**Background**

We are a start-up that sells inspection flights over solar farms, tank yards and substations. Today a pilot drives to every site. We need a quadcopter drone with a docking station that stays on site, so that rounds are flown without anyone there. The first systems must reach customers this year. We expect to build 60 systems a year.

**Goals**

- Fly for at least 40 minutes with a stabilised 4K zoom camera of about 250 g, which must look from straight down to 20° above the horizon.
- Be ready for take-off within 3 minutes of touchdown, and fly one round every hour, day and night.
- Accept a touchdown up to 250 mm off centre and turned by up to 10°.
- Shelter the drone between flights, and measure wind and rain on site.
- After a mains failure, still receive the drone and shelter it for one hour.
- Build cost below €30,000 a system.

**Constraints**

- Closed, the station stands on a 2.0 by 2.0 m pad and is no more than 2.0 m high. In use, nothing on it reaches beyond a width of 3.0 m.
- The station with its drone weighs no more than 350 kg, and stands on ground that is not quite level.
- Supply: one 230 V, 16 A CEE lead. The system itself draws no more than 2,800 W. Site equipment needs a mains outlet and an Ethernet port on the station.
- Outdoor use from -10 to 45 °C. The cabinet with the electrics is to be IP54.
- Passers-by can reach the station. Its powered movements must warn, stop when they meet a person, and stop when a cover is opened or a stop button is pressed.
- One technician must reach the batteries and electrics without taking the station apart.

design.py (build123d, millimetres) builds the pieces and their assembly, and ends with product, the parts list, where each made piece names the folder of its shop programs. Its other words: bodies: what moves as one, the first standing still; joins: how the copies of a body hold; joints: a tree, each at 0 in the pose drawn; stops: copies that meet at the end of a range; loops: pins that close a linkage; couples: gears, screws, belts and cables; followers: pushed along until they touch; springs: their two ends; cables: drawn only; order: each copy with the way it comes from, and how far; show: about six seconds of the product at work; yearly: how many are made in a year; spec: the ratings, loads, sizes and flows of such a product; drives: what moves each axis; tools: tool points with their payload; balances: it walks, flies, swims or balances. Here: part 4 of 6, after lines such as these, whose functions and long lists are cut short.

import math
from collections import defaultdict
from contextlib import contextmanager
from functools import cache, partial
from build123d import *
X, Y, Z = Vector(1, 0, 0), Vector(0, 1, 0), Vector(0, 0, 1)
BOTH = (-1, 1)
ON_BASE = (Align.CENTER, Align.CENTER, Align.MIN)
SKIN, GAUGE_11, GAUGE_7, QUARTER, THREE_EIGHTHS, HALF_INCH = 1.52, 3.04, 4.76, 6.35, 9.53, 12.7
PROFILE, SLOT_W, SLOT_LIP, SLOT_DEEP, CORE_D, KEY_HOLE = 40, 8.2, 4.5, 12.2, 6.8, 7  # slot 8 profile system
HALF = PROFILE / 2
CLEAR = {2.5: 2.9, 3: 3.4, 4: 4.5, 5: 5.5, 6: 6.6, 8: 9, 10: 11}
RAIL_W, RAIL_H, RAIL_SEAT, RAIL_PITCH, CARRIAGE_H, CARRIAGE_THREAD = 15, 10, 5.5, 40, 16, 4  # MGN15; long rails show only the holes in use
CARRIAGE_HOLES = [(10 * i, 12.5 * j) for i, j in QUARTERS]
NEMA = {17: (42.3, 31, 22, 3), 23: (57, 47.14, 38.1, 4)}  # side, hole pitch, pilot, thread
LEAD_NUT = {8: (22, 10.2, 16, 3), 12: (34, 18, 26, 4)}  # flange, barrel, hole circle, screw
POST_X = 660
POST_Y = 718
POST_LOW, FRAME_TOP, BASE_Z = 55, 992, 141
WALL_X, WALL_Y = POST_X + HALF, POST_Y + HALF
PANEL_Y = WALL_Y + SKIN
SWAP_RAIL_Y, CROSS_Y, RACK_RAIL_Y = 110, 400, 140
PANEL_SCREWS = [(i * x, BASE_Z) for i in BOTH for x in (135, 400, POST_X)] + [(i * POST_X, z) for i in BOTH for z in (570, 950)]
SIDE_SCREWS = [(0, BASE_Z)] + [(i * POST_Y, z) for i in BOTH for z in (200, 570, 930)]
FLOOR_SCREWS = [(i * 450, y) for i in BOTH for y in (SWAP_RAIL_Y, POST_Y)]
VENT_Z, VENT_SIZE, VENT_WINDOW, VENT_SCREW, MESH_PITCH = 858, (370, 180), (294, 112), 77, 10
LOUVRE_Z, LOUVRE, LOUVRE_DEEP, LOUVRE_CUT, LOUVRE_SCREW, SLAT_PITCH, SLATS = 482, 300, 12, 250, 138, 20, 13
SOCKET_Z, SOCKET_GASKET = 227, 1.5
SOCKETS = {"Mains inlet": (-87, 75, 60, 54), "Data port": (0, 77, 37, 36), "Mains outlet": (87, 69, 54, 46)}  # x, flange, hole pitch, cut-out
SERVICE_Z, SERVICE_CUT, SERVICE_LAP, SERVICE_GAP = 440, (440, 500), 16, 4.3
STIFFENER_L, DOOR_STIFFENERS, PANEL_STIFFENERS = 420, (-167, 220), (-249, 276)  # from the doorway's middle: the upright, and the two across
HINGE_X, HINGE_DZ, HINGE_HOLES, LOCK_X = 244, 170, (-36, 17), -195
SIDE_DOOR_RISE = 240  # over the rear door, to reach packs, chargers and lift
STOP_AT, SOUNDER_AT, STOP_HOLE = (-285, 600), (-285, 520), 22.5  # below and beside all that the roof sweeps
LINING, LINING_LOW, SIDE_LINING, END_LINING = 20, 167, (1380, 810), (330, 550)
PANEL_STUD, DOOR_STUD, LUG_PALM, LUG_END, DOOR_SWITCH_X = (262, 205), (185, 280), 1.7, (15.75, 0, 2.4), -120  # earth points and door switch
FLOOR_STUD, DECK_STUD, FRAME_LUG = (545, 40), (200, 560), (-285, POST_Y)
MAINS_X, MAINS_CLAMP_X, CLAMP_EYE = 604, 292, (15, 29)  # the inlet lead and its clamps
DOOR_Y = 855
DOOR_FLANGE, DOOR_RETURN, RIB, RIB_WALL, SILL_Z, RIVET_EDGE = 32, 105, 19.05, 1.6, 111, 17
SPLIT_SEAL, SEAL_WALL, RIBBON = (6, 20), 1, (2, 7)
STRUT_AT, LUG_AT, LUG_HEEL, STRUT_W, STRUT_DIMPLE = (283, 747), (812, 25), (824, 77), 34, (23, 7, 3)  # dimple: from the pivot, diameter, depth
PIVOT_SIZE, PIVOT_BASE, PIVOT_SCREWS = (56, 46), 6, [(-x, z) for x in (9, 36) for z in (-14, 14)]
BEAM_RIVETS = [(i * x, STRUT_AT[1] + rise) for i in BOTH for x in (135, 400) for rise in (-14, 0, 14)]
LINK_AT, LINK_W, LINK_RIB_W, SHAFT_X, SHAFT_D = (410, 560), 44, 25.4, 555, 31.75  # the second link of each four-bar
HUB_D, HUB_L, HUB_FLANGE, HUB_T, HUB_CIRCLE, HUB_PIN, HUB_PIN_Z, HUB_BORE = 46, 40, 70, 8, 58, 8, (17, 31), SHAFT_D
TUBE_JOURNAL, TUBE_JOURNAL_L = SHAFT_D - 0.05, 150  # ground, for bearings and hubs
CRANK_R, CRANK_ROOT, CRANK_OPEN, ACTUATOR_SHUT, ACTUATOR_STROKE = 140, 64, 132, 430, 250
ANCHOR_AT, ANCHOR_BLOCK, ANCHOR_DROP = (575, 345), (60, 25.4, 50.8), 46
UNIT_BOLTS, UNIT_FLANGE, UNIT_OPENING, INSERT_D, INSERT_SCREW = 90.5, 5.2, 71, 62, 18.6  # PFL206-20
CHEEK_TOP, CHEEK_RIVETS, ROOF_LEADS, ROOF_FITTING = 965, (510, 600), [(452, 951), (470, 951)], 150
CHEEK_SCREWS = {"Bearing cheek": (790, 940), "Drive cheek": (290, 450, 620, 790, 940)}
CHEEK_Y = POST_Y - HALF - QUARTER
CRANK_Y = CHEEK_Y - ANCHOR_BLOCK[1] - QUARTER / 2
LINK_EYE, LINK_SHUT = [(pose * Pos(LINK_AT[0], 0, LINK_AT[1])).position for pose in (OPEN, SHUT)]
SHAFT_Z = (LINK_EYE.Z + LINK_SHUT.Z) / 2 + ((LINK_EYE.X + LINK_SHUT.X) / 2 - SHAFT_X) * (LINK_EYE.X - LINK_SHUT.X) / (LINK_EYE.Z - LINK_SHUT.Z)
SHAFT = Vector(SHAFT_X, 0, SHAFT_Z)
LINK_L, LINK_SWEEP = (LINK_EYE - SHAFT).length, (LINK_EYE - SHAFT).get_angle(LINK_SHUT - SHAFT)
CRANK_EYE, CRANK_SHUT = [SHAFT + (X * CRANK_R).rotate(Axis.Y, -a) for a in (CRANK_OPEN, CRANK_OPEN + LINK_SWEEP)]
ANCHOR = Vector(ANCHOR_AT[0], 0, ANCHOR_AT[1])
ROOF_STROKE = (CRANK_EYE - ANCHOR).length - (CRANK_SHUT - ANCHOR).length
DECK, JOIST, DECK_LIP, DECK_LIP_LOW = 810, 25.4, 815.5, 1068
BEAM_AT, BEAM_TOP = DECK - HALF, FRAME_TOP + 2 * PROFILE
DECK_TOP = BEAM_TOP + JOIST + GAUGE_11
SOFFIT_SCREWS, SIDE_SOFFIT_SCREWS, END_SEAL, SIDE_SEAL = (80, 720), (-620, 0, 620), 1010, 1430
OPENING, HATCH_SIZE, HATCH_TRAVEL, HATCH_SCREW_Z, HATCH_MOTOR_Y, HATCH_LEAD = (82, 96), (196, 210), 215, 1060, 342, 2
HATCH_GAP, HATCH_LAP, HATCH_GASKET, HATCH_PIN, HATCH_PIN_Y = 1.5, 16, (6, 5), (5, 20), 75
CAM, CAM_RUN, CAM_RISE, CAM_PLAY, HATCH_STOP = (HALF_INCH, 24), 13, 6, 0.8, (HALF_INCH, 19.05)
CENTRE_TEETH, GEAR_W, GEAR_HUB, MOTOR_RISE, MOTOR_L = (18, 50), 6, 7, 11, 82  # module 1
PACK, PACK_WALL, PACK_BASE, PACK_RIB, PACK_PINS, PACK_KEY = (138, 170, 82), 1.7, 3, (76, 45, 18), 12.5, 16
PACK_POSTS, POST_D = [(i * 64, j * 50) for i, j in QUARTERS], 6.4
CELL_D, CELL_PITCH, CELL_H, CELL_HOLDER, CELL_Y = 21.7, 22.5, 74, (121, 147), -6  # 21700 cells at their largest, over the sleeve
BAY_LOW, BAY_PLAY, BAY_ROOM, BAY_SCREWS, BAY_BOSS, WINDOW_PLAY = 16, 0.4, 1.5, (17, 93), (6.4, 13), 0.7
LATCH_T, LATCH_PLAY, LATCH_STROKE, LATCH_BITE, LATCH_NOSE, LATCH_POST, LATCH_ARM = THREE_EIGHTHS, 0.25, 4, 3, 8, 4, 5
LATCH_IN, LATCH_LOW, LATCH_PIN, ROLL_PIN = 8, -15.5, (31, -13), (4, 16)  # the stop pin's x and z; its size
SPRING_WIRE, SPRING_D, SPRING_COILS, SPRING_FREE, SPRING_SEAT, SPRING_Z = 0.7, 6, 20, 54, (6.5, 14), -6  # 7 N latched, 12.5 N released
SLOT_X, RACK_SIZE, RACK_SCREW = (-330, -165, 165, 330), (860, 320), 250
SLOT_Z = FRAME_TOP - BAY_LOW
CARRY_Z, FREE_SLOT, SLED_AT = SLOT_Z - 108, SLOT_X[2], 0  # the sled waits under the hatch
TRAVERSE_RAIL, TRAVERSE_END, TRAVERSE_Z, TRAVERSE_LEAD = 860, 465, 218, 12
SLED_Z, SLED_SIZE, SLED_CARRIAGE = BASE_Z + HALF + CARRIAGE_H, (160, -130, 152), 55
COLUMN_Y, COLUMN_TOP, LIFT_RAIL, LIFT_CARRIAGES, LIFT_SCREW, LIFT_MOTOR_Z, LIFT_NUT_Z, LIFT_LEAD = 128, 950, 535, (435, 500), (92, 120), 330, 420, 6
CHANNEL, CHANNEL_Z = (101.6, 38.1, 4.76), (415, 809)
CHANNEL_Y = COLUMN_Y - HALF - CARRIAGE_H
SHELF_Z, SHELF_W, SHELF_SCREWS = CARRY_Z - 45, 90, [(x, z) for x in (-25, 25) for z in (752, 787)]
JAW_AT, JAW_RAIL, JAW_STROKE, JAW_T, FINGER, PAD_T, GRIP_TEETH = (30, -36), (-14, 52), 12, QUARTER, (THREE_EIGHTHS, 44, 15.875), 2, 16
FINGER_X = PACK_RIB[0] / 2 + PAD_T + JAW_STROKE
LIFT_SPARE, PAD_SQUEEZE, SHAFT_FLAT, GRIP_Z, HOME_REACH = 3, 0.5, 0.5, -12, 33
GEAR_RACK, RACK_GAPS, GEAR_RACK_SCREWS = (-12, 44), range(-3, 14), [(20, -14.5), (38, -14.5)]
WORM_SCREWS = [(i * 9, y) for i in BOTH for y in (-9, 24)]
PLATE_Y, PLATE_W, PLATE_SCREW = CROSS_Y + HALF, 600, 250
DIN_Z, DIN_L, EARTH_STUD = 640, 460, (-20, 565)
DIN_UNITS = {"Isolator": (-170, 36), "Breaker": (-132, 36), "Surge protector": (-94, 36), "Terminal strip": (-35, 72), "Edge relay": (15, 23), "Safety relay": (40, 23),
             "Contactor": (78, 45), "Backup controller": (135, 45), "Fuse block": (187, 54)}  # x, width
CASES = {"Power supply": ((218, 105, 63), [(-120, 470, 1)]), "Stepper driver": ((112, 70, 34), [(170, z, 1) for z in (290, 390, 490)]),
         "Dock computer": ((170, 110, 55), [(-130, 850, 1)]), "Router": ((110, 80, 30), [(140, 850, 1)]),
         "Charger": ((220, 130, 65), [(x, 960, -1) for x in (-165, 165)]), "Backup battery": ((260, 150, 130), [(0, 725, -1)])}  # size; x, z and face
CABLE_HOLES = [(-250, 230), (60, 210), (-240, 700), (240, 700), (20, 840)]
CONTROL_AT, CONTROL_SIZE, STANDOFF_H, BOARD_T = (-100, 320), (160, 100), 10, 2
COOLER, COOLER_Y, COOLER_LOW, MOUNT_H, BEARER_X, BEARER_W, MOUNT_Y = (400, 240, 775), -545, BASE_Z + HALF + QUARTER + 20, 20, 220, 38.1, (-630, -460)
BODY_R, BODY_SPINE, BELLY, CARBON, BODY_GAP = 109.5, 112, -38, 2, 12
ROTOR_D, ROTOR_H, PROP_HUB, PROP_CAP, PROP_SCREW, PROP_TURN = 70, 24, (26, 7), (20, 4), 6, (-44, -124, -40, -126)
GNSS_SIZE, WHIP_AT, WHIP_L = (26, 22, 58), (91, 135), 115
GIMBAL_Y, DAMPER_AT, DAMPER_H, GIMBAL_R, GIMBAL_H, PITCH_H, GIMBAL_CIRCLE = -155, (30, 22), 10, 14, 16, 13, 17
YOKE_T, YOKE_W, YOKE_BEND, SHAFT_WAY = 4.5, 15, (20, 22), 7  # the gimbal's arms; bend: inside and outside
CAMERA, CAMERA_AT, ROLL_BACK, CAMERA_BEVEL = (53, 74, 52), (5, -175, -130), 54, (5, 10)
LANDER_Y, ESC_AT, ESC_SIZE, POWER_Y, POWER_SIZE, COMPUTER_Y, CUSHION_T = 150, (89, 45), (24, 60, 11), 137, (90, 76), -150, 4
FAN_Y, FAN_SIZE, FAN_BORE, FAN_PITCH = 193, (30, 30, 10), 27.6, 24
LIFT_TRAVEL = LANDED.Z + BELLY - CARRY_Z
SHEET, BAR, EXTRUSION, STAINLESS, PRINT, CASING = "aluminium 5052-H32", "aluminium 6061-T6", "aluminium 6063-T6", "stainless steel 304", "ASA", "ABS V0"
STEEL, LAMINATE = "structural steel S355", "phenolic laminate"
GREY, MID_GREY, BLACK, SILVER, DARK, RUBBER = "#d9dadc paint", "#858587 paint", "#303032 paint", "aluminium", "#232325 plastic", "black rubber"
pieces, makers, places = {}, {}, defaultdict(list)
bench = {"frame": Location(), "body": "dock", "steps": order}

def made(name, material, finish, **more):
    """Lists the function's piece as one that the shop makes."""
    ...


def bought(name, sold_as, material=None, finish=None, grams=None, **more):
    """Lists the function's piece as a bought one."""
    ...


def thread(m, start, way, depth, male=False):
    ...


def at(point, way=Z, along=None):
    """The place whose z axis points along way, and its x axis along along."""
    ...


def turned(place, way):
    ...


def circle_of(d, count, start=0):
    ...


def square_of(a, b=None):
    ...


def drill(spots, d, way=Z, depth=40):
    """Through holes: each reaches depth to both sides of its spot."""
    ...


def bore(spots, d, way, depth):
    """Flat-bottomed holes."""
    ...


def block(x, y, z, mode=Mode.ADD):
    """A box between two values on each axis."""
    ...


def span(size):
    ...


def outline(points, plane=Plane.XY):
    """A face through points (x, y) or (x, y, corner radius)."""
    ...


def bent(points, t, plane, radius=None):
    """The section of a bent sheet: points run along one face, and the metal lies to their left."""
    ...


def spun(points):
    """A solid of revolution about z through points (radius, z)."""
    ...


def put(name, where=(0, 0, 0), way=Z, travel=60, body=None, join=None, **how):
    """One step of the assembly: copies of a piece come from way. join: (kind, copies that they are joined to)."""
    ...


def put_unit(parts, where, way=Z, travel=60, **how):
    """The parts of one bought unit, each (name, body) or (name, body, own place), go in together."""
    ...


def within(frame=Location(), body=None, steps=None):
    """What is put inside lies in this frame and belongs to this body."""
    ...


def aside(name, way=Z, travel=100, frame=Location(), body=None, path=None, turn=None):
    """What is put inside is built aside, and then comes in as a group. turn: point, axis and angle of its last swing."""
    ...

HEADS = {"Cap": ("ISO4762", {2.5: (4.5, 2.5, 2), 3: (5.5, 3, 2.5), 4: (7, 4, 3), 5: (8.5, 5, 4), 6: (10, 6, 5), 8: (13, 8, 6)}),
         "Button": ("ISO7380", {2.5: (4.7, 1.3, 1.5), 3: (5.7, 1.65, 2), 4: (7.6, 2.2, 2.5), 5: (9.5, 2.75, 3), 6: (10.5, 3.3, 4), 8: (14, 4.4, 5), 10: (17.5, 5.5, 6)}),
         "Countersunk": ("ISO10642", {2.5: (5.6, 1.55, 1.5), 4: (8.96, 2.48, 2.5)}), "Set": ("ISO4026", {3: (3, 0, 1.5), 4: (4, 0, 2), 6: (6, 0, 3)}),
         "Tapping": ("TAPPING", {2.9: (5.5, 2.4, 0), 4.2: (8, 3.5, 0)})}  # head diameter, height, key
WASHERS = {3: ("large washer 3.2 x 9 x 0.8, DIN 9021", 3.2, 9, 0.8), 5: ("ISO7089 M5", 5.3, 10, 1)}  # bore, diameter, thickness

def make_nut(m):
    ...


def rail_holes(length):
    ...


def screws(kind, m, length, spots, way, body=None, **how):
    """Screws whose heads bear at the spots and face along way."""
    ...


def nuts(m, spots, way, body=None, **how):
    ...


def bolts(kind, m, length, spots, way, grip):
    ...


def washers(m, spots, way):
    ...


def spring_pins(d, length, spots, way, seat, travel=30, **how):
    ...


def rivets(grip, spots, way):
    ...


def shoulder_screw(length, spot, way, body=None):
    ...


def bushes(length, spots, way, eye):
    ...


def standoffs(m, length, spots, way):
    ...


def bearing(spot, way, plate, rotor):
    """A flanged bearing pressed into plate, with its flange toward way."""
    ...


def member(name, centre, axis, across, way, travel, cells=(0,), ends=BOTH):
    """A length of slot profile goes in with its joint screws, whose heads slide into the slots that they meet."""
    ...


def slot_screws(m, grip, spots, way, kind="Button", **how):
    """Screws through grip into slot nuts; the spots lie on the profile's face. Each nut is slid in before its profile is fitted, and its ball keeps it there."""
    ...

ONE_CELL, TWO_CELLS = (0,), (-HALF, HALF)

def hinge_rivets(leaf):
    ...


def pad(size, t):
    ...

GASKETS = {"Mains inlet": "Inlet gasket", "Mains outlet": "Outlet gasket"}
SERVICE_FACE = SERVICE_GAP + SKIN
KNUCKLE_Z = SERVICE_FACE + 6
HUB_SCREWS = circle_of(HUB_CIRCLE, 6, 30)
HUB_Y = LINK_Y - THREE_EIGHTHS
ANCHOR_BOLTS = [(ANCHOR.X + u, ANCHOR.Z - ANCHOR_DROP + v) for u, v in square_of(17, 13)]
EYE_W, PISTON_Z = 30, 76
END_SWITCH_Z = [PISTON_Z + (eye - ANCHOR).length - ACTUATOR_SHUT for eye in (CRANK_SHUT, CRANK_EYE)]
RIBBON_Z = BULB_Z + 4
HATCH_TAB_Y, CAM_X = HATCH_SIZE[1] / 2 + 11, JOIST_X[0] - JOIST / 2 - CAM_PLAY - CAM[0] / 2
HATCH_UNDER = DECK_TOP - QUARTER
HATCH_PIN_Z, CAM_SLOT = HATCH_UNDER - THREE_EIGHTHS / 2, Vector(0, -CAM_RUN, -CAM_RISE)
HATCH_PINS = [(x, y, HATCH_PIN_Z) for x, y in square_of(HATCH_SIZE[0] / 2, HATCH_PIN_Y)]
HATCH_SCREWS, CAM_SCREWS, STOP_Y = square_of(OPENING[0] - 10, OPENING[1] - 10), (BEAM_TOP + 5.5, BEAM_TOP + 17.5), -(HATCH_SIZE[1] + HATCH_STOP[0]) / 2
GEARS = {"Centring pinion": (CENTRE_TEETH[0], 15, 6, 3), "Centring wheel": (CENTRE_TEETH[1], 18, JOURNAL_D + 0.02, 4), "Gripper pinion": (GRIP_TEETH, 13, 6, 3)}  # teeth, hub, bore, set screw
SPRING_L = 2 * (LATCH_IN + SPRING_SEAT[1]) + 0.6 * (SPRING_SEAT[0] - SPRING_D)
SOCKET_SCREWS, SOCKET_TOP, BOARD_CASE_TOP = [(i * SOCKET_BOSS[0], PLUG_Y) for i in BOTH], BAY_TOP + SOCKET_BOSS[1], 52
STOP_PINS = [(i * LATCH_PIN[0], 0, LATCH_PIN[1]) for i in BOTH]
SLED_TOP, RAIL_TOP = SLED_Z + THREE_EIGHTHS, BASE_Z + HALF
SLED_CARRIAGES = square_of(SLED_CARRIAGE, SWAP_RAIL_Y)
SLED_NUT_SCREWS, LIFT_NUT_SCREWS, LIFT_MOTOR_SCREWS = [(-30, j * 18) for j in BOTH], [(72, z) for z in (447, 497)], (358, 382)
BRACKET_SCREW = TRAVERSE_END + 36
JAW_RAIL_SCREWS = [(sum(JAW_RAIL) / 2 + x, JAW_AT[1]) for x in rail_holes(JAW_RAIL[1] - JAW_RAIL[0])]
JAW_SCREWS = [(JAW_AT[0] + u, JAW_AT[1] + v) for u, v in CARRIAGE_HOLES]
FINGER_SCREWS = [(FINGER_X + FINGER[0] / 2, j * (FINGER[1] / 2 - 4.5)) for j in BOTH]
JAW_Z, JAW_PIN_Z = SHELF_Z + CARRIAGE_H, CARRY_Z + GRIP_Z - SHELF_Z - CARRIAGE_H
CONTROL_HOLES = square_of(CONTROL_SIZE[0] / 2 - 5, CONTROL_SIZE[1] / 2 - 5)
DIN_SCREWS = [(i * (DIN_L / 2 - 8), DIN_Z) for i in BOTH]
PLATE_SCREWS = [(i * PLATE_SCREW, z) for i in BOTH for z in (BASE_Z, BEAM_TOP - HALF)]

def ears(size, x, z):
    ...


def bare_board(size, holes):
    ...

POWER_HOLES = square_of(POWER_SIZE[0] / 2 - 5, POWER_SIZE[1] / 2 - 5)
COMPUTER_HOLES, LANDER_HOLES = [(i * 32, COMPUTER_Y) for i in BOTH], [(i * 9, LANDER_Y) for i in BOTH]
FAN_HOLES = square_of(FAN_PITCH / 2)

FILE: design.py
@bought("Propeller cap", "propeller clamp plate 20 x 4, two holes 12 apart", "aluminium", BLACK, 3)
def make_propeller_cap():
    with BuildPart() as piece:
        Cylinder(PROP_CAP[0] / 2, PROP_CAP[1], align=ON_BASE)
        chamfer(piece.edges().group_by(Axis.Z)[-1], 1)
        drill(circle_of(2 * PROP_SCREW, 2, 90), 3.1)
    return piece.part


def make_lamp():
    with BuildPart() as piece:
        block((0, 11), span(19), span(19))
        fillet(piece.edges().group_by(Axis.X)[1:][0] + piece.edges().group_by(Axis.X)[-1], 3)
        with Locations(at((0, 0, 0), -X)):
            Cylinder(4, 7, align=ON_BASE)
    return piece.part


for lamp, colour in (("Green", "#b8f040"), ("Amber", "#f5a860")):
    bought(f"{lamp} lamp", f"{lamp.lower()} LED position lamp 12 V 1 W, M8 stem", "PC", f"{colour} plastic", 6, threads=[thread(8, (0, 0, 0), -X, 7, True)])(make_lamp)


@bought("Satellite antenna", "helical GNSS antenna, M12 stem, 3.3 V", "PC", "#a4a4a6 plastic", 25, threads=[thread(12, (0, 0, 0), -Z, 7, True)])
def make_satellite_antenna():
    base, top, high = GNSS_SIZE
    return spun([(0, -7), (6, -7), (6, 0), (base / 2, 0), (top / 2, high, 2), (0, high)])


@bought("Whip antenna", "radio whip antenna 2.4 GHz, M6 bulkhead stem", "TPE", DARK, 9, threads=[thread(6, (0, 0, 0), Z, 7, True)])
def make_whip_antenna():
    return spun([(0, 7), (3, 7), (3, 0), (4.5, 0), (4.5, -10), (3, -14), (2.3, 1 - WHIP_L), (1.3, -WHIP_L), (0, -WHIP_L)])


@bought("Whip nut", "ISO4035 M6")
def make_whip_nut():
    with BuildPart() as piece:
        with BuildSketch():
            RegularPolygon(5, 6, major_radius=False)
            Circle(3, mode=Mode.SUBTRACT)
        extrude(amount=3.2)
    return piece.part


# ================================================================ drone: avionics
def module(size, holes):
    with BuildPart() as piece:
        add(pad(size[:2], size[2]))
        if holes:
            bore(holes, 3, Z, 5)
    return piece.part


@bought("Speed controller", "field-oriented speed controller 12S, 40 A, CAN", "aluminium", BLACK, 38, threads=[thread(3, (0, j * 22, 0), Z, 5) for j in BOTH])
def make_speed_controller():
    return module(ESC_SIZE, [(0, j * 22) for j in BOTH])


@bought("Mission computer", "mission computer with radios, 12 V 15 W", "aluminium", SILVER, 170, threads=[thread(3, (x, 0, 0), Z, 5) for x, _ in COMPUTER_HOLES])
def make_mission_computer():
    return module((90, 60, 24), [(x, 0) for x, _ in COMPUTER_HOLES])


@made("Damping pad", "foam", "dark grey foam")
def make_damping_pad():
    return pad((44, 36), CUSHION_T)


@bought("Flight controller", "flight controller with inertial sensors and RTK receiver, 5 V 3 W", "aluminium", "#d06820 paint", 60)
def make_flight_controller():
    return module((60, 40, 16), [])


@bought("Fan", "brushless cooling fan, 30 mm frame, 12 V 0.8 W", "PBT", DARK, 9)
def make_fan():
    """Blows outside air into the dome. Frame and rotor are one solid."""
    with BuildPart() as piece:
        add(pad(FAN_SIZE[:2], FAN_SIZE[2]))
        drill([(0, 0)], FAN_BORE)
        drill(FAN_HOLES, 3.2)
        with Locations((0, 0, 0.5)):
            Cylinder(8, FAN_SIZE[2] - 0.5, align=ON_BASE)
        with Locations((0, 0, FAN_SIZE[2] - 0.9)), PolarLocations(11, 3):
            Box(7, 3.4, 1.8)  # struts
        with Locations((0, 0, 4)), PolarLocations(10, 7):
            Box(6, 6.5, 0.7, rotation=(40, 0, 0))  # blades
    return piece.part


@made("Power board", "FR4", "green plastic")
def make_power_board():
    return bare_board(POWER_SIZE, POWER_HOLES)


@bought("Landing camera", "downward camera with range finder, 5 V 2 W", "aluminium", BLACK, 22, threads=[thread(3, (x, 0, 0), Z, 5) for x, _ in LANDER_HOLES])
def make_landing_camera():
    with BuildPart() as piece:
        add(module((28, 26, 9), [(x, 0) for x, _ in LANDER_HOLES]))
        Cylinder(6, 13, align=ON_BASE)
    return piece.part


# ================================================================ drone: gimbal
GIMBAL_MOTORS = {"Gimbal": (2206, GIMBAL_H, 0.03, 0.04), "Pitch": (2204, PITCH_H, 0.02, 0.03)}  # size, height, rated and peak N m
GIMBAL_HOLES, YOKE_SINK = circle_of(GIMBAL_CIRCLE, 3), HEADS["Countersunk"][1][2.5][0]
CRADLE_X, ROLL_Y = CAMERA_AT[0] - CAMERA[0] / 2 - SKIN - 0.1, CAMERA_AT[1] + ROLL_BACK + YOKE_T
# each motor's place: its stator's foot, with z toward the rotor
YAW = at((0, GIMBAL_Y, BELLY - DAMPER_H - CARBON), -Z, X)
ROLL = at((0, ROLL_Y + GIMBAL_H, CAMERA_AT[2]), -Y, X)
PITCH_AXIS = at((CRADLE_X - PITCH_H, CAMERA_AT[1], CAMERA_AT[2]), X, Y)
# each arm's place: where its two axes cross, with y toward the rotor that carries it and x away from the stator that it carries
YAW_ARM_AT, ROLL_ARM_AT = at((0, GIMBAL_Y, CAMERA_AT[2]), -X, -Y), Pos(0, *CAMERA_AT[1:])
YOKES = {"Yaw arm": (YAW_ARM_AT.inverse() * YAW * Pos(0, 0, GIMBAL_H), YAW_ARM_AT.inverse() * ROLL),
         "Roll arm": (ROLL_ARM_AT.inverse() * ROLL * Pos(0, 0, GIMBAL_H), ROLL_ARM_AT.inverse() * PITCH_AXIS)}  # the seats of rotor and stator
CAMERA_SCREWS = [(CAMERA_AT[0], CAMERA_AT[1] + j * 20, CAMERA_AT[2] - CAMERA[2] / 2) for j in BOTH]
ZOOM = "zoom camera block 4K, 12 V 6 W"


def motor_holes(place, rise):
    way = turned(place, Z)
    drill([(place * Pos(*spot, rise)).position for spot in GIMBAL_HOLES], CLEAR[2.5], way, 4)
    drill([(place * Pos(0, 0, rise)).position], SHAFT_WAY, way, 4)


@bought("Damper", "gimbal damping ball, silicone, 7 mm holes", "silicone", RUBBER, 1.2)
def make_damper():
    side = [(3.5, DAMPER_H / 2), (3.5, DAMPER_H / 2 + CARBON), (4.4, DAMPER_H / 2 + CARBON), (3, DAMPER_H / 2 + CARBON + 2), (2, DAMPER_H / 2 + CARBON + 2), (2, DAMPER_H / 2 - 1)]
    top = [(7, 1.5), (5.5, DAMPER_H / 2), *side, (5, 1)]
    return spun(top + [(r, -z) for r, z in top[::-1]])


@bought("Cable bush", "flanged nylon cable bush 7 x 6 x 5", "polyamide", DARK, 0.1)
def make_cable_bush():
    return spun([(3, -5), (3.48, -5), (3.48, 0), (4.5, 0), (4.5, 0.6), (3, 0.6)])


@made("Gimbal plate", LAMINATE, DARK)
def make_gimbal_plate():
    with BuildPart() as piece:
        with BuildSketch():
            RectangleRounded(2 * DAMPER_AT[0] + 16, 2 * DAMPER_AT[1] + 16, 8)
        extrude(amount=-CARBON)
        drill(square_of(*DAMPER_AT), 7)
        motor_holes(Location(), 0)
    return piece.part


def make_gimbal_stator(high):
    with BuildPart() as piece:
        add(spun([(4.55, 0), (GIMBAL_R, 0), (GIMBAL_R, 5), (11, 5), (11, high - 5), (4.55, high - 5)]))
        bore(GIMBAL_HOLES, 2.5, Z, 4)
    return piece.part


def make_gimbal_rotor(high):
    with BuildPart() as piece:
        add(spun([(3.5, 1), (4.5, 1), (4.5, high - 4.7), (11.3, high - 4.7), (11.3, 5.5), (GIMBAL_R, 5.5), (GIMBAL_R, high, 0.5), (3.5, high)]))
        bore([(*spot, high) for spot in GIMBAL_HOLES], 2.5, -Z, 4)
    return piece.part


def gimbal_set(name, size, high, rated, peak):
    sold_as = f"gimbal motor {size}, hollow shaft, magnetic encoder and driver, 12 V 9 W, {rated} N m, peak {peak} N m"
    bought(f"{name} stator", sold_as, "aluminium and copper", BLACK, round(1.2 * high), threads=[thread(2.5, (*spot, 0), Z, 4) for spot in GIMBAL_HOLES])(partial(make_gimbal_stator, high))
    bought(f"{name} rotor", sold_as, "aluminium and steel", BLACK, round(0.8 * high), threads=[thread(2.5, (*spot, high), -Z, 4) for spot in GIMBAL_HOLES])(partial(make_gimbal_rotor, high))


for motor, sizes in GIMBAL_MOTORS.items():
    gimbal_set(motor, *sizes)


def yoke_outline(name):
    rotor, stator = YOKES[name]
    back, side = rotor.position.Y, stator.position.X
    return outline([(GIMBAL_R, back), (side - YOKE_T, back, YOKE_BEND[1]), (side - YOKE_T, -GIMBAL_R), (side, -GIMBAL_R), (side, back - YOKE_T, YOKE_BEND[0]), (GIMBAL_R, back - YOKE_T)])


def yoke_screws(name):
    """The heads of an arm's countersunk screws, each with z out of the metal."""
    rotor, stator = YOKES[name]
    return [place for spot in GIMBAL_HOLES for place in (rotor * Pos(*spot, YOKE_T), stator * at((*spot, -YOKE_T), -Z))]


def yoke(name):
    """A slim band that sweeps from one motor's round pad to the next."""
    rotor, stator = YOKES[name]
    with BuildPart() as piece:
        extrude(yoke_outline(name), YOKE_W / 2, both=True)
        block((stator.position.X - YOKE_T, 0), (0, rotor.position.Y), span(YOKE_W), Mode.INTERSECT)
        with Locations(rotor, stator * Pos(0, 0, -YOKE_T)):
            Cylinder(GIMBAL_R, YOKE_T, align=ON_BASE)
        drill([rotor.position], SHAFT_WAY, Y, YOKE_T)
        with Locations(*yoke_screws(name)):
            CounterSinkHole(CLEAR[2.5] / 2, YOKE_SINK / 2, YOKE_T, 90)
    return piece.part


@made("Yaw arm", BAR, BLACK)
def make_yaw_arm():
    return yoke("Yaw arm")


@made("Roll arm", BAR, BLACK)
def make_roll_arm():
    return yoke("Roll arm")


@made("Camera cradle", SHEET, MID_GREY)
def make_camera_cradle():
    """A thin tray under the camera, with an ear on the pitch motor."""
    (w, deep, high), (x, y, z) = CAMERA, CAMERA_AT
    low, shoulder = z - high / 2 - SKIN, z - GIMBAL_R - 2
    side = [(deep / 2, low), (deep / 2, shoulder, 3), (GIMBAL_R, shoulder, 3), (GIMBAL_R, z + GIMBAL_R, GIMBAL_R - 1)]
    with BuildPart() as piece:
        extrude(bent([(CRADLE_X, z + GIMBAL_R), (CRADLE_X, low), (x + w / 2 - CAMERA_BEVEL[0], low)], SKIN, Plane.XZ.offset(-y)), deep / 2, both=True)
        extrude(outline([(y + u, *rest) for u, *rest in side] + [(y - u, *rest) for u, *rest in side[::-1]], Plane.YZ), w, both=True, mode=Mode.INTERSECT)
        motor_holes(PITCH_AXIS, PITCH_H)
        drill(CAMERA_SCREWS, CLEAR[3], Z, 4)
    return piece.part


@bought("Camera", ZOOM, "aluminium", "#3a3a3c paint", 230, threads=[thread(3, Vector(spot) - Vector(CAMERA_AT), Z, 6) for spot in CAMERA_SCREWS])
def make_camera():
    w, deep, high = CAMERA
    with BuildPart() as piece:
        extrude(outline([(-w / 2, -high / 2, 2), (w / 2 - CAMERA_BEVEL[0], -high / 2), (w / 2, CAMERA_BEVEL[1] - high / 2), (w / 2, high / 2, 4), (-w / 2, high / 2, 4)], Plane.XZ), deep / 2, both=True)
        with Locations(at((0, -deep / 2, 0), -Y)):
            Cylinder(22, 6, align=ON_BASE)  # lens hood
        with Locations(at((w / 2, -12, 0), X)):
            add(spun([(0, 0), (9, 0), (9, 10, 3), (0, 10)]))  # plug cover
        bore([(0, -deep / 2 - 6, 0)], 36, Y, 4)
        bore([(-w / 2, 0, 0)], 24, X, 2)  # the lead enters in this recess
        bore([Vector(spot) - Vector(CAMERA_AT) for spot in CAMERA_SCREWS], 3, Z, 6)
    return piece.part


@bought("Lens", ZOOM, "glass", "#1f5c9e plastic", 12)
def make_lens():
    return spun([(0, 0), (18, 0), (18, 1), (12, 2.6), (6, 3.4), (0, 3.6)])


# ================================================================ assembly, in the order of work
# Screws without a locking nut go in with medium threadlocker, of a kind that is safe on plastics where they pass through one.
FRONT, REAR = Location(), Rot(0, 0, 180)
ROOFS = {"right": FRONT, "left": REAR}
END_WALL = at((0, -WALL_Y, 0), -Y, X)
joints, loops, couples, drives, followers, stops, springs = [], [], [], [], [], [], []
earth_points, switch_points = {}, {}


def joint(name, kind, on, point, axis, limits=None, moves=None, **more):
    frame = bench["frame"]
    joints.append({"name": name, "type": kind, "on": on, "moves": moves or name, "at": tuple((frame * Pos(point)).position), "axis": tuple(turned(frame, axis)),
                   **({"range": limits} if limits else {}), **more})


def loop(first, second, point):
    loops.append({"between": [first, second], "at": tuple((bench["frame"] * Pos(point)).position), "axis": (0, 1, 0)})


def drive(name, by, rated, peak, speed, **more):
    drives.append({"joint": name, "by": list(by), "rated": rated, "peak": peak, "speed": speed, **more})


def wall_spots(points, y=0):
    return [(x, y, z) for x, z in points]


def fit_base():
    for i in BOTH:
        member("Side rail", (i * POST_X, 0, BASE_Z), Y, X, Z, 60)
    for y in (-CROSS_Y, -SWAP_RAIL_Y, SWAP_RAIL_Y, CROSS_Y):
        member("Cross rail", (0, y, BASE_Z), X, Y, Y, POST_Y - y + 30)
    for x, y in square_of(POST_X, POST_Y):
        member("Post", (x, y, (POST_LOW + FRAME_TOP) / 2), Z, X, Z, BASE_Z - POST_LOW + 30, ends=(1,))
    for j in BOTH:
        member("Cross rail", (0, j * POST_Y, BASE_Z), X, Y, -Z, BASE_Z - POST_LOW + 30)
    for side, label in ((FRONT, "rear floor"), (REAR, "front floor")):
        with within(side):
            with aside(label, -Z, 80, Pos(0, 0, BASE_Z - HALF)):
                sheet = put("Floor", (0, 0, -SKIN))
                with within(at(FLOOR_STUD, -Z, X)):
                    fit_earth_stud(label, sheet, (0, 0), lead=X)
            slot_screws(5, SKIN, [(x, y, BASE_Z - HALF) for x, y in FLOOR_SCREWS], -Z)
    fit_earth_lug("frame", at((*FRAME_LUG, RAIL_TOP), Z, -Y))  # on a spot that is bared of its anodising
    slot_screws(5, LUG_PALM, [(*FRAME_LUG, RAIL_TOP)], Z)
    clamps = [Pos(MAINS_CLAMP_X, -POST_Y, RAIL_TOP)] + [at((MAINS_X + CLAMP_EYE[0], y, RAIL_TOP), Z, Y) for y in (-CROSS_Y, SWAP_RAIL_Y)]
    put("Mains clamp", clamps)
    slot_screws(5, 4, [clamp.position for clamp in clamps], Z)
    for k, spot in enumerate(square_of(POST_X, POST_Y)):
        with aside(f"foot {k + 1}", -Z, 50, Pos(spot)):
            put_unit([("Foot base", None), ("Foot stem", None)], Location())
            put("Nut M12", at((0, 0, POST_LOW), -Z), Z, 50)


bought("Nut M12", "ISO4032 M12", finish="stainless steel")(partial(make_nut, 12))


def fit_climate_unit():
    for i in BOTH:
        put("Cooler bearer", (i * BEARER_X, 0, RAIL_TOP))
    slot_screws(6, QUARTER, [(i * BEARER_X, -y, RAIL_TOP) for i in BOTH for y in (POST_Y, CROSS_Y)], Z)
    feet = [(i * BEARER_X, y) for i in BOTH for y in MOUNT_Y]
    put("Cooler mount", [(*spot, RAIL_TOP + QUARTER) for spot in feet])
    put("Climate unit", travel=850)
    screws("Cap", 6, 10, [(*spot, COOLER_LOW + 3) for spot in feet], Z)


CHEEKS = {-1: "Bearing cheek", 1: "Drive cheek"}


def fit_bearing_unit(j, shaft):
    """A cheek with its bearing on the outer face; the driven one also carries the actuator's foot."""
    face, upright = Vector(SHAFT_X, j * (POST_Y - HALF), SHAFT_Z), lambda y: at((0, y, 0), -Y, X)
    with aside(f"{shaft} bearing {(j + 3) // 2}", Y * j, 200, body="dock"):
        put(CHEEKS[j], upright(j * (CHEEK_Y + QUARTER / 2) + QUARTER / 2))
        put_unit([("Bearing housing", None), ("Bearing insert", shaft)], at(face, Y * j, X), Y * j)
        bolts("Button", 10, 25, [face + Vector(0, j * UNIT_FLANGE, i * UNIT_BOLTS / 2) for i in BOTH], Y * j, UNIT_FLANGE + QUARTER)
        if j > 0:
            put("Anchor block", upright(CHEEK_Y), -Y)
            anchor = put("Actuator anchor", upright(CRANK_Y + QUARTER / 2), -Y)
            put("Sleeve bush", at(ANCHOR + Y * CRANK_Y, -Y), -Y, 15, join=("press", anchor))
            bolts("Button", 8, 50, wall_spots(ANCHOR_BOLTS, CRANK_Y - QUARTER / 2), -Y, 2 * QUARTER + ANCHOR_BLOCK[1])
    screws("Set", 6, 6, [face + Vector(TUBE_JOURNAL / 2 + 6, j * INSERT_SCREW, 0)], X)


def fit_drive_link(label, j):
    tube = f"Torque tube-{len(places['Drive link']) // 2 + 1}"
    put("Shaft seal", at(SHAFT + Y * (j * PANEL_Y), Y * j), Y * j, 120, join=("press", tube))
    place = at(SHAFT + Y * (j * HUB_Y), Y * -j, LINK_EYE - SHAFT)
    with aside(label, Y * j, 60, place):
        arm, hub = put("Drive link"), put("Hub")
        screws("Cap", 6, 16, [(*spot, HUB_T) for spot in HUB_SCREWS], Z)
        bushes(11, [(LINK_L, 0, -THREE_EIGHTHS)], -Z, arm)
    with within(place):
        spring_pins(HUB_PIN, 45, [(0, 0, z) for z in HUB_PIN_Z], X, hub, path=[-X * 65, -Z * 150])


def fit_torque_tube(side):
    shaft, place = f"{side} links", at(SHAFT + Y * CRANK_Y, -Y, CRANK_EYE - SHAFT)
    with aside(f"{side} torque tube", body=shaft, path=[-X * 60, -Z * 30, Y * 1700]):
        crank = put("Crank", place, Y, 200, join=("weld", put("Torque tube", SHAFT)))  # MIG, a 3 mm fillet on both sides
        put("Sleeve bush", place * Pos(CRANK_R, 0), -Y, 15, join=("press", crank))
        for j in BOTH:
            fit_bearing_unit(j, shaft)
    for j in BOTH:
        slot_screws(6, QUARTER, wall_spots([(POST_X, z) for z in CHEEK_SCREWS[CHEEKS[j]]], j * (POST_Y - HALF)), Y * -j)


ACTUATOR_AT = at(ANCHOR + Y * CRANK_Y, CRANK_EYE - ANCHOR, (CRANK_EYE - ANCHOR).cross(Y))


def fit_actuator(side):
    shaft, barrel, reach, plane = f"{side} links", f"{side} actuator", CRANK_EYE - ANCHOR, Y * CRANK_Y
    switches = [("End switch", barrel, Pos(0, 0, z)) for z in END_SWITCH_Z]
    parts = put_unit([("Actuator housing", barrel), ("Actuator rod", f"{side} roof", Pos(0, 0, reach.length - ACTUATOR_SHUT)), *switches], ACTUATOR_AT,
                     path=[-X * 150, -Y * 150, -Z * 150, X * 550])[:2]
    for eye, body in ((ANCHOR, barrel), (CRANK_EYE, f"{side} roof")):
        seat = eye + plane + Y * (EYE_W / 2)
        shoulder_screw(EYE_W, seat, -Y, body)
        nuts(8, [seat], Y, body, path=[Y * 80])
    joint(barrel, "hinge", "dock", ANCHOR + plane, Y)
    joint(f"{side} roof", "slide", barrel, CRANK_EYE + plane, -reach.normalized(), [0, ROOF_STROKE])
    joint(shaft, "hinge", "dock", SHAFT, -Y)
    loop(f"{side} roof", shaft, CRANK_EYE + plane)
    drive(f"{side} roof", parts, 3000, 3000, 14, brake=True)  # held by its self-locking screw, not by a brake


def fit_rail(name, length, place, carriages, body):
    """A rail screwed to slot nuts, and the carriages that run onto it."""
    with within(place):
        put(f"{name} rail")
        slot_screws(3, RAIL_SEAT, [(x, 0, 0) for x in rail_holes(length)], Z, "Cap")
        put(f"{name} carriage", [(x, 0, 0) for x in carriages], X, length / 2 - min(carriages) + 25, body)


def fit_stepper(name, size, place, nut_at, slide, rotor, on):
    """The motor with its screw and nut; place has z along the screw."""
    return put_unit([(f"{name} motor", on), (f"{name} screw", rotor), (f"{name} nut", slide, Pos(0, 0, nut_at))], place)


def stepper_screws(size, d, place, grip, nut_at, slide):
    m, (_, _, circle, nut_m) = NEMA[size][3], LEAD_NUT[d]
    with within(place):
        screws("Cap", m, 8 if size == 17 else 10, [(x, y, grip) for x, y in square_of(NEMA[size][1] / 2)], Z)
        screws("Cap", nut_m, 8 if size == 17 else 10, [(x, y, nut_at - 4) for x, y in circle_of(circle, 2)], -Z, slide)


def screw_axis(name, on, place, nut_at, way, limits, parts, lead, rated, speed, **more):
    """A slide along way, and the lead screw that turns with it."""
    joint(name, "slide", on, (place * Pos(0, 0, nut_at)).position, way, limits)
    joint(f"{name} screw", "hinge", on, place.position, -way)
    couples.append({"follows": f"{name} screw", "drive": name, "ratio": 360 / lead, "between": parts[1:], "unit": True})
    drive(name, parts[:2], rated, 1.6 * rated, speed, **more)


def fit_home_switch(name, place, **how):
    put("Home switch", place, turned(place, Z), 20, **how)
    slot_screws(4, 8, [place.position], turned(place, Z), **how)
    switch_points[name] = (bench["frame"] * place * Pos(0, 12, 8)).position


def fit_gear(name, place, body, turn=0, flat=0):
    _, hub_d, bore_d, m = GEARS[name]
    with within(place * Rot(0, 0, turn), body):
        copy = put(name, travel=40)
        screws("Set", m, m + 1, [(bore_d / 2 - 0.01 - flat + m + 1, 0, GEAR_HUB / 2)], X)
    return copy


def fit_gripper():
    put("Gripper shelf")
    under = Pos(0, 0, SHELF_Z - QUARTER)
    parts = put_unit([("Gripper motor", None), ("Gripper motor shaft", "gripper pinion")], under, -Z, 30)
    screws("Button", 3, 10, [(*spot, SHELF_Z) for spot in WORM_SCREWS], Z)
    pinion = fit_gear("Gripper pinion", Pos(0, 0, JAW_Z - 0.3 - GEAR_HUB - GEAR_W), "gripper pinion", flat=SHAFT_FLAT)
    joint("gripper pinion", "hinge", "lift", (0, 0, JAW_Z), -Z)
    for side, body in ((FRONT, "gripper"), (REAR, "far jaw")):
        with within(side):
            put("Jaw rail", (sum(JAW_RAIL) / 2, JAW_AT[1], SHELF_Z))
            screws("Cap", 3, 10, [(*spot, SHELF_Z + RAIL_SEAT) for spot in JAW_RAIL_SCREWS], Z)
            put("Jaw carriage", (*JAW_AT, SHELF_Z), X, 50, body)
            with aside(body + " parts", Z, 40, Pos(0, 0, JAW_Z), body):
                put("Jaw")
                jaw, rack = put("Jaw finger"), put("Jaw rack", way=-Z)
                screws("Cap", 3, 14, FINGER_SCREWS, -Z)
                screws("Button", 3, 10, [(*spot, JAW_T) for spot in GEAR_RACK_SCREWS], Z)
                put("Jaw pin", [at((FINGER_X + 7, j * PACK_PINS, JAW_PIN_Z), -X) for j in BOTH], X, 25, join=("press", jaw))
                put("Jaw pad", at((FINGER_X, 0, JAW_PIN_Z), -X, Y), -X, 15, join=("glue", jaw))
            screws("Button", 3, 10, [(*spot, JAW_Z + JAW_T) for spot in JAW_SCREWS], Z, body)
            joint(body, "slide", "lift", (*JAW_AT, JAW_Z), -X, [0, JAW_STROKE + PAD_SQUEEZE])
        per_mm = math.degrees(2 / GRIP_TEETH)
        couples.append({"follows": "gripper pinion", "drive": body, "ratio": per_mm, "between": [pinion, rack]} if side is FRONT else
                       {"follows": body, "drive": "gripper pinion", "ratio": 1 / per_mm, "between": [rack, pinion]})
    drive("gripper", parts, 60, 110, 8, brake=True)  # held by its self-locking worm, not by a brake

def fit_swapper():
    fit_home_switch("traverse", at((SLOT_X[0] - SLED_SIZE[0] / 2 + 15, SWAP_RAIL_Y + HALF, BASE_Z), Y, -X))
    for j in BOTH:
        fit_rail("Traverse", TRAVERSE_RAIL, Pos(0, j * SWAP_RAIL_Y, RAIL_TOP), [SLED_AT + i * SLED_CARRIAGE for i in BOTH], "traverse")
    with within(Pos(SLED_AT, 0), "traverse"):
        with aside("sled", Z, 900):
            put("Sled", (0, 0, SLED_Z))
            member("Lift column", (0, COLUMN_Y, (SLED_TOP + COLUMN_TOP) / 2), Z, Y, Z, 60, TWO_CELLS, ())
            screws("Button", 8, 25, [(x, COLUMN_Y, SLED_Z) for x in TWO_CELLS], -Z)
        seats = [Vector(x + u, y + v, SLED_TOP) for x, y in SLED_CARRIAGES for u, v in CARRIAGE_HOLES]
        washers(3, seats, Z)
        screws("Cap", 3, 14, [seat + Z * WASHERS[3][3] for seat in seats], Z)
        fit_home_switch("lift", at((-PROFILE, COLUMN_Y, CHANNEL_Z[0] + 5), -X, -Z))
        middle = COLUMN_TOP - 5 - LIFT_RAIL / 2
        for x in TWO_CELLS:
            fit_rail("Lift", LIFT_RAIL, at((x, COLUMN_Y - HALF, middle), -Y, Z), [z - middle for z in LIFT_CARRIAGES], "lift")
        with within(body="lift"):
            put("Lift mast", Pos(0, CHANNEL_Y) * REAR, -Y, 80)
            screws("Cap", 3, 8, [(x + v, CHANNEL_Y - CHANNEL[2], z + u) for x in TWO_CELLS for z in LIFT_CARRIAGES for u, v in CARRIAGE_HOLES], -Y)
            with aside("gripper head", Z, 200):
                fit_gripper()
            screws("Cap", 4, 12, wall_spots(SHELF_SCREWS, CHANNEL_Y - CHANNEL[2] - QUARTER), -Y)
        place, nut_at = at((*LIFT_SCREW, LIFT_MOTOR_Z), Z, Y), LIFT_NUT_Z - LIFT_MOTOR_Z
        with aside("lift drive", X, 200):
            parts = fit_stepper("Lift", 23, place, nut_at, "lift", "lift screw", None)
            put("Lift motor bracket", travel=700)
            put("Lift nut bracket", travel=600, body="lift")
            stepper_screws(23, 12, place, GAUGE_7, nut_at, "lift")
            with aside("column cap parts", Z, 30):
                bearing((*LIFT_SCREW, COLUMN_TOP), -Z, put("Column cap", (0, 0, COLUMN_TOP)), "lift screw")
        screws("Button", 8, 25, [(x, COLUMN_Y, COLUMN_TOP + THREE_EIGHTHS) for x in TWO_CELLS], Z)
        slot_screws(6, GAUGE_7, [(PROFILE, COLUMN_Y, z) for z in LIFT_MOTOR_SCREWS], X)
        with within(body="lift"):
            bolts("Button", 5, 16, [(CHANNEL[0] / 2 + GAUGE_7, y, z) for y, z in LIFT_NUT_SCREWS], X, GAUGE_7 + CHANNEL[2])
        screw_axis("lift", "traverse", place, nut_at, Z, [0, LIFT_TRAVEL + LIFT_SPARE], parts, LIFT_LEAD, 300, 100, brake=True)
        joints[-2]["after"] = {"hatch": HATCH_TRAVEL}  # the hatch stays open for the whole swap, while the lift rises to the drone and to the charging bays
    place = at((TRAVERSE_END + GAUGE_7, 0, TRAVERSE_Z), -X, Y)
    nut_at = place.position.X - SLED_AT
    with aside("traverse drive", path=[Z * 10, -Y * 250, Z * 900]):
        parts = fit_stepper("Traverse", 23, place, nut_at, "traverse", "traverse screw", None)
        put("Traverse motor bracket", way=-X, travel=1060)
        put("Sled nut bracket", (SLED_AT, 0), -X, 700, "traverse")
        stepper_screws(23, 12, place, GAUGE_7, nut_at, "traverse")
        with aside("traverse end", -X, 30):
            bearing((-TRAVERSE_END, 0, TRAVERSE_Z), X, put("Traverse end bracket", REAR), "traverse screw")
    slot_screws(6, GAUGE_7, [(x, y, RAIL_TOP) for x, y in square_of(BRACKET_SCREW, SWAP_RAIL_Y)], Z)
    screws("Cap", 5, 12, [(SLED_AT + x, y, SLED_TOP + GAUGE_7) for x, y in SLED_NUT_SCREWS], Z, "traverse", path=[Z * 60, -X * 100, Z * 800])
    screw_axis("traverse", "dock", place, nut_at, X, [SLOT_X[0] - SLED_AT, SLOT_X[-1] - SLED_AT], parts, TRAVERSE_LEAD, 200, 150)


def fit_bay(label, grip):
    """A bay with its socket, screwed from under the plate that it stands on."""
    with aside(label, Z, 80):
        put("Bay")
        put_unit([("Bay socket", None), ("Socket frame", None)], Location())
        screws("Tapping", 2.9, 9.5, [(*spot, SOCKET_TOP + 2) for spot in SOCKET_SCREWS], Z)
    screws("Tapping", 2.9, 13, [(x, y, BAY_LOW - grip) for x, y in square_of(*BAY_SCREWS)], -Z)


def fit_pack(name, plate, drop):
    """A pack whose latches stand on plate. It has no guide below its bay: there the gripper carries it."""
    on, sides = bench["body"], {f"{name} right latch": FRONT, f"{name} left latch": REAR}
    with aside(name + " parts", Z, 60, body=name):
        base = put("Pack base")
        with aside(name + " latches", -Z, 50):
            spring = put("Latch spring", at((-SPRING_L / 2, 0, SPRING_Z), X))
            latches = [put("Pack latch", side, turned(side, X), 20, body) for body, side in sides.items()]
        pins = spring_pins(*ROLL_PIN, STOP_PINS, Y, base, 40)
        put("Cell block", (0, CELL_Y, PACK_BASE), join=("glue", base))
        with aside(name + " cover", Z, 90):
            put("Pack plug", way=-Z, travel=100, join=("glue", put("Pack shell")))
        screws("Tapping", 2.9, 13, PACK_POSTS, -Z)
    joint(name, "slide", on, (0, 0, BAY_LOW), -Z, [0, drop], comes_out=True, holds_by=[latches[0], plate], after=dict.fromkeys(sides, LATCH_STROKE))
    ends = []
    for (body, side), latch, pin in zip(sides.items(), latches, pins[::-1]):
        with within(side):
            joint(body, "slide", name, (LATCH_PIN[0], 0, SPRING_Z), -X, [0, LATCH_STROKE])
            ends.append([body, tuple((bench["frame"] * Pos(SPRING_L / 2, 0, SPRING_Z)).position)])
        stops.extend({"joint": body, "at": end, "between": [latch, pin]} for end in (0, LATCH_STROKE))
    springs.append({"copy": spring, "from": ends[1], "to": ends[0]})


def fit_deck_frame():
    level = FRAME_TOP + PROFILE
    for i in BOTH:
        member("Long beam", (i * POST_X, 0, level), -Y, X, Y, 2 * BEAM_AT, TWO_CELLS)
    with aside("rack", Y, 950):
        for j in BOTH:
            member("Cross rail", (0, j * RACK_RAIL_Y, FRAME_TOP + HALF), X, Y, Z, 60)
        plate = put("Rack plate", (0, 0, FRAME_TOP - GAUGE_11), -Z)
        slot_screws(5, GAUGE_11, [(x, y, FRAME_TOP) for x, y in square_of(RACK_SCREW, RACK_RAIL_Y)], -Z)
        for k, x in enumerate(SLOT_X):
            with within(Pos(x, 0, SLOT_Z)):
                if x != FREE_SLOT:
                    fit_pack(f"spare pack {k + 1}", plate, SLOT_Z - CARRY_Z)
                fit_bay(f"slot {k + 1}", GAUGE_11)
    for j in BOTH:
        member("Cross rail", (0, j * CROSS_Y, BEAM_TOP - HALF), X, Y, Y * j, 420)
    for j in BOTH:
        member("End beam", (0, j * BEAM_AT, level), X, Y, X, 2 * DECK, TWO_CELLS, ())
    for i in BOTH:
        member("Side beam", (i * BEAM_AT, 0, level), -Y, X, X * i, 60, TWO_CELLS)


def fit_electrics():
    with within(at((0, PLATE_Y, 0), Y, -X)):
        with aside("electrics", Z, 180):
            plate = put("Mounting plate")
            put("Grommet", CABLE_HOLES, travel=15, join=("snap", plate))
            rail = put("DIN rail", (0, DIN_Z, SKIN))
            for unit, (x, _) in DIN_UNITS.items():
                put(unit, (x, DIN_Z, SKIN), join=("snap", rail))
            screws("Tapping", 4.2, 9.5, [(*spot, SKIN + 1) for spot in DIN_SCREWS], Z)
            bolts("Button", 6, 16, [(*EARTH_STUD, 0)], -Z, SKIN)
            for unit, (size, spots) in CASES.items():
                face = spots[0][2]
                seat = SKIN * (face > 0)
                put(unit, [at((x, z, seat), Z * face, X) for x, z, _ in spots], Z * face, 100)
                screws("Tapping", 4.2, 9.5, [(*spot, seat + 2 * face) for x, z, _ in spots for spot in ears(size, x, z)], Z * face)
            with within(Pos(*CONTROL_AT, SKIN)):
                standoffs(3, STANDOFF_H, CONTROL_HOLES, Z)
                screws("Button", 3, 6, [(*spot, -SKIN) for spot in CONTROL_HOLES], -Z)
                put("Control board", (0, 0, STANDOFF_H))
                screws("Button", 3, 6, [(*spot, STANDOFF_H + BOARD_T) for spot in CONTROL_HOLES], Z)
        slot_screws(6, SKIN, [(*spot, 0) for spot in PLATE_SCREWS], Z)


def fit_earth_stud(label, sheet, spot, level=0, t=SKIN, lead=-Y):
    """Clinched flush into the bare sheet; its thread and the lug's seat are masked when that is coated."""
    put("Earth stud", at((*spot, level + t), -Z), Z, 20, join=("press", sheet))
    fit_earth_lug(label, at((*spot, level), -Z, lead))
    nuts(5, [(*spot, level - LUG_PALM)], -Z)
    return sheet


def fit_earth_lug(label, place):
    put("Earth lug", place, turned(place, Z), 15)
    earth_points[label] = (bench["frame"] * place * Pos(LUG_END)).position


def fit_front_fittings():
    panel = fit_earth_stud("front", put("Front panel"), PANEL_STUD)
    put("Vent mesh", (0, VENT_Z, SKIN))
    put("Vent frame", (0, VENT_Z, 2 * SKIN))
    bolts("Button", 4, 12, [(0, VENT_Z + i * VENT_SCREW, 3 * SKIN) for i in BOTH], Z, 3 * SKIN)
    put("Louvre", (0, LOUVRE_Z, SKIN))
    screws("Tapping", 4.2, 9.5, [(x, LOUVRE_Z + y, 0) for x, y in square_of(LOUVRE_SCREW, 100)], -Z)
    for name, (x, _, pitch, _) in SOCKETS.items():
        if name in GASKETS:
            put(GASKETS[name], (x, SOCKET_Z, SKIN))
        put(name, (x, SOCKET_Z, SKIN))
        bolts("Button", 4, 14, [(x + u, SOCKET_Z + v, SKIN + 6) for u, v in square_of(pitch / 2)], Z, SKIN + 6)
    return panel


def fit_stiffeners(sheet, level, upright, across):
    """Bonded to the sheet's inside, which lies at level: one upright at the lock's side, and those across, each at (x, y) from the doorway's middle."""
    spots = [((upright, 0), Y)] + [(spot, X) for spot in across]
    put("Stiffener", [at((x, SERVICE_Z + y, level - RIB / 2), way, Z) for (x, y), way in spots], -Z, join=("glue", sheet))


def fit_service_door(label, panel, across=(), **after):
    """A hinged door with its lock, gasket, stiffeners, earth stud and safety switch. across: where the panel has no beam over or under the doorway."""
    body, key = f"{label} service door", f"{label} service lock"
    switch = at((DOOR_SWITCH_X, SERVICE_Z + SERVICE_CUT[1] / 2 + 8, 0), -Z, X)
    put("Door switch", switch, -Z, join=("glue", panel))
    switch_points[label] = (bench["frame"] * switch * Pos(0, 0, 14)).position
    fit_stiffeners(panel, 0, PANEL_STIFFENERS[0], [(PANEL_STIFFENERS[0] + (STIFFENER_L - RIB) / 2, j * PANEL_STIFFENERS[1]) for j in across])
    with within(Pos(0, 0, SKIN)):
        with aside(body + " parts", Z, 60, body=body):
            door = fit_earth_stud(body, put("Service door", (0, 0, SERVICE_GAP)), DOOR_STUD, SERVICE_GAP)
            put("Door magnet", at((DOOR_SWITCH_X, SERVICE_Z + SERVICE_CUT[1] / 2 - 10, SERVICE_GAP), -Z, X), -Z, join=("glue", door))
            put("Service gasket", at((0, SERVICE_Z, SERVICE_GAP), -Z, -X), -Z, join=("glue", door))
            for i in BOTH:
                put_unit([("Hinge leaf", "dock"), ("Hinge wing", None)], Pos(HINGE_X, SERVICE_Z + i * HINGE_DZ))
            rivets(3 + SKIN, [(*spot, SERVICE_FACE + 3) for spot in hinge_rivets(0)], Z)
            lock = Pos(LOCK_X, SERVICE_Z, SERVICE_FACE)
            put_unit([("Lock housing", None), ("Lock barrel", key)], lock)
            put("Panel nut", lock * Pos(0, 0, -SKIN), -Z)
            fit_stiffeners(door, SERVICE_GAP, DOOR_STIFFENERS[0], [(0, j * DOOR_STIFFENERS[1]) for j in BOTH])
        rivets(3 + SKIN, [(*spot, 3) for spot in hinge_rivets(1)], Z)
        tongue = put("Lock tongue", lock, -Z, body=key)
        screws("Button", 5, 10, [(lock * Pos(0, 0, -19.2)).position], -Z, key)
        joint(body, "hinge", "dock", (HINGE_X, SERVICE_Z, KNUCKLE_Z), Y, [0, 110], after={key: 90, **after}, holds_by="hand")
        joint(key, "hinge", body, lock.position, Z, [0, 90], holds_by=[tongue, panel])


def fit_rear_fittings():
    panel = fit_earth_stud("rear", put("Rear panel"), PANEL_STUD)
    for name, spot in (("Stop button", STOP_AT), ("Sounder", SOUNDER_AT)):
        put(name, (*spot, SKIN))
        put("Panel nut", (*spot, 0), -Z)
    put("Wall grommet", [(i * x, z, SKIN) for i in BOTH for x, z in ROOF_LEADS], travel=10, join=("snap", panel))
    fit_service_door("rear", panel)
    return panel


def fit_safety_edge(edge, place, way, seat, ribbon=Pos(-SEAL_WALL, 0)):
    """A hollow seal, with its ribbon switch drawn in from one end."""
    with aside(f"{edge.lower()} edge {len(places[edge + ' seal']) + 1}", way, 30, place):
        put(f"{edge} ribbon", ribbon, turned(ribbon, Z), 2 * DOOR_Y, join=("glue", put(f"{edge} seal", join=("glue", seat))))


def fit_panels():
    """The foam tape that seals panels and soffits to the frame is left off."""
    for side, label, fittings in ((FRONT, "front", fit_front_fittings), (REAR, "rear", fit_rear_fittings)):
        with within(side * END_WALL):
            with aside(f"{label} wall", Z, 160):
                panel = fittings()
                put("End lining", [(i * (POST_X - HALF - 4 - END_LINING[0] / 2), LINING_LOW + END_LINING[1] / 2, -LINING) for i in BOTH], -Z, join=("glue", panel))
            slot_screws(5, SKIN, [(*spot, 0) for spot in PANEL_SCREWS], Z)
            rivets(SKIN + 2, [(*spot, SKIN) for spot in BEAM_RIVETS], Z)
            for i in BOTH:
                put("Pivot block", at((i * STRUT_AT[0], STRUT_AT[1], SKIN), Z, X * i))
                bolts("Button", 5, 55, [(i * (STRUT_AT[0] + x), STRUT_AT[1] + z, SKIN + PIVOT_BASE) for x, z in PIVOT_SCREWS], Z, PIVOT_BASE + SKIN + PROFILE)
    for side, label in ((FRONT, "right"), (REAR, "left")):
        with within(side * at((WALL_X, 0, 0), X, Y)):
            with aside(f"{label} wall", Z, 200):
                panel = fit_earth_stud(label, put("Side panel"), PANEL_STUD)
                with within(Pos(0, SIDE_DOOR_RISE)):
                    fit_service_door(label, panel, BOTH, **{f"{label} roof": ROOF_STROKE})
                put("Side lining", (0, LINING_LOW + SIDE_LINING[1] / 2, -LINING), -Z, join=("glue", panel))
            slot_screws(5, SKIN, [(*spot, 0) for spot in SIDE_SCREWS], Z)
    for turn in (0, 180):
        with within(Rot(0, 0, turn)):
            halves = put("End soffit", [(i * DECK / 2, 0) for i in BOTH], Y, 90)
            slot_screws(5, SKIN, [(i * DECK / 2 + x - DECK / 2, BEAM_AT, FRAME_TOP) for i in BOTH for x in SOFFIT_SCREWS], -Z)
            put("End seal", way=-Z, travel=20, join=("glue", *halves))
            for i, half in zip(BOTH, halves):
                put("Corner seal", (i * (DECK + END_SEAL / 2) / 2, 0), -Z, 20, join=("glue", half))
        with within(Rot(0, 0, turn + 90)):
            strip = put("Side soffit", way=Y, travel=150)
            slot_screws(5, SKIN, [(x, BEAM_AT, FRAME_TOP) for x in SIDE_SOFFIT_SCREWS], -Z)
            fit_safety_edge("Side", Location(), -Z, strip, at((-SIDE_SEAL / 2, DECK + SKIN / 2, RIBBON_Z), X, Z))


def fit_hatch():
    stop = put("Hatch stop", (0, STOP_Y, BEAM_TOP))
    screws("Button", 4, 25, [(i * CAM_X, STOP_Y, BEAM_TOP + HATCH_STOP[1]) for i in BOTH], Z)
    fit_home_switch("hatch", at((0, RACK_RAIL_Y - HALF, FRAME_TOP + HALF), -Y, X), path=[-Y * 40, Z * 150])
    place, nut_at = at((0, HATCH_MOTOR_Y, HATCH_SCREW_Z), -Y, X), HATCH_MOTOR_Y - HATCH_TAB_Y
    with aside("hatch drive", path=[-Y * 40, Z * 100]):
        parts = fit_stepper("Hatch", 17, place, nut_at, "hatch", "hatch screw", None)
        bracket = put("Hatch motor bracket", way=-Y, travel=330)
        buffer = put("Hatch buffer", at((0, HATCH_MOTOR_Y - GAUGE_11, HATCH_SCREW_Z + 17), -Y), -Y, 10, join=("glue", bracket))
        yoke = put("Hatch yoke", way=-Y, travel=30, body="hatch")
        stepper_screws(17, 8, place, GAUGE_11, nut_at, "hatch")
    slot_screws(5, GAUGE_11, [(i * 14, CROSS_Y, BEAM_TOP - PROFILE) for i in BOTH], -Z, path=[-Z * 180, -Y * 60, X * 900])
    with aside("hatch lid parts", Z, 60, body="hatch lid"):
        frame = put("Hatch frame")
        put("Hatch", (0, 0, HATCH_UNDER))  # bedded in sealant
        screws("Countersunk", 4, 12, [(*spot, DECK_TOP) for spot in HATCH_SCREWS], Z)
        put("Hatch gasket", (0, 0, HATCH_UNDER), join=("glue", frame))
        for i in BOTH:
            put("Hatch pin", [at(Vector(spot) - X * (i * HATCH_PIN[1] / 2), X * i) for spot in HATCH_PINS if i * spot[0] > 0], X * i, 20, join=("press", frame))
            put("Hatch cam", at((i * CAM_X, 0, BEAM_TOP), X, Y), X * i, 20, "hatch")
    screws("Tapping", 4.2, 25, [(i * CAM_X, HATCH_TAB_Y, z) for i in BOTH for z in CAM_SCREWS], Y, "hatch")
    screw_axis("hatch", "dock", place, nut_at, Y, [0, HATCH_TRAVEL], parts, HATCH_LEAD, 200, 20)
    joint("hatch lid", "slide", "hatch", HATCH_PINS[1], CAM_SLOT.normalized(), [0, CAM_SLOT.length])
    followers.append({"joint": "hatch lid", "between": [frame, stop], "toward": 1})
    stops.append({"joint": "hatch", "at": HATCH_TRAVEL, "between": [yoke, buffer]})
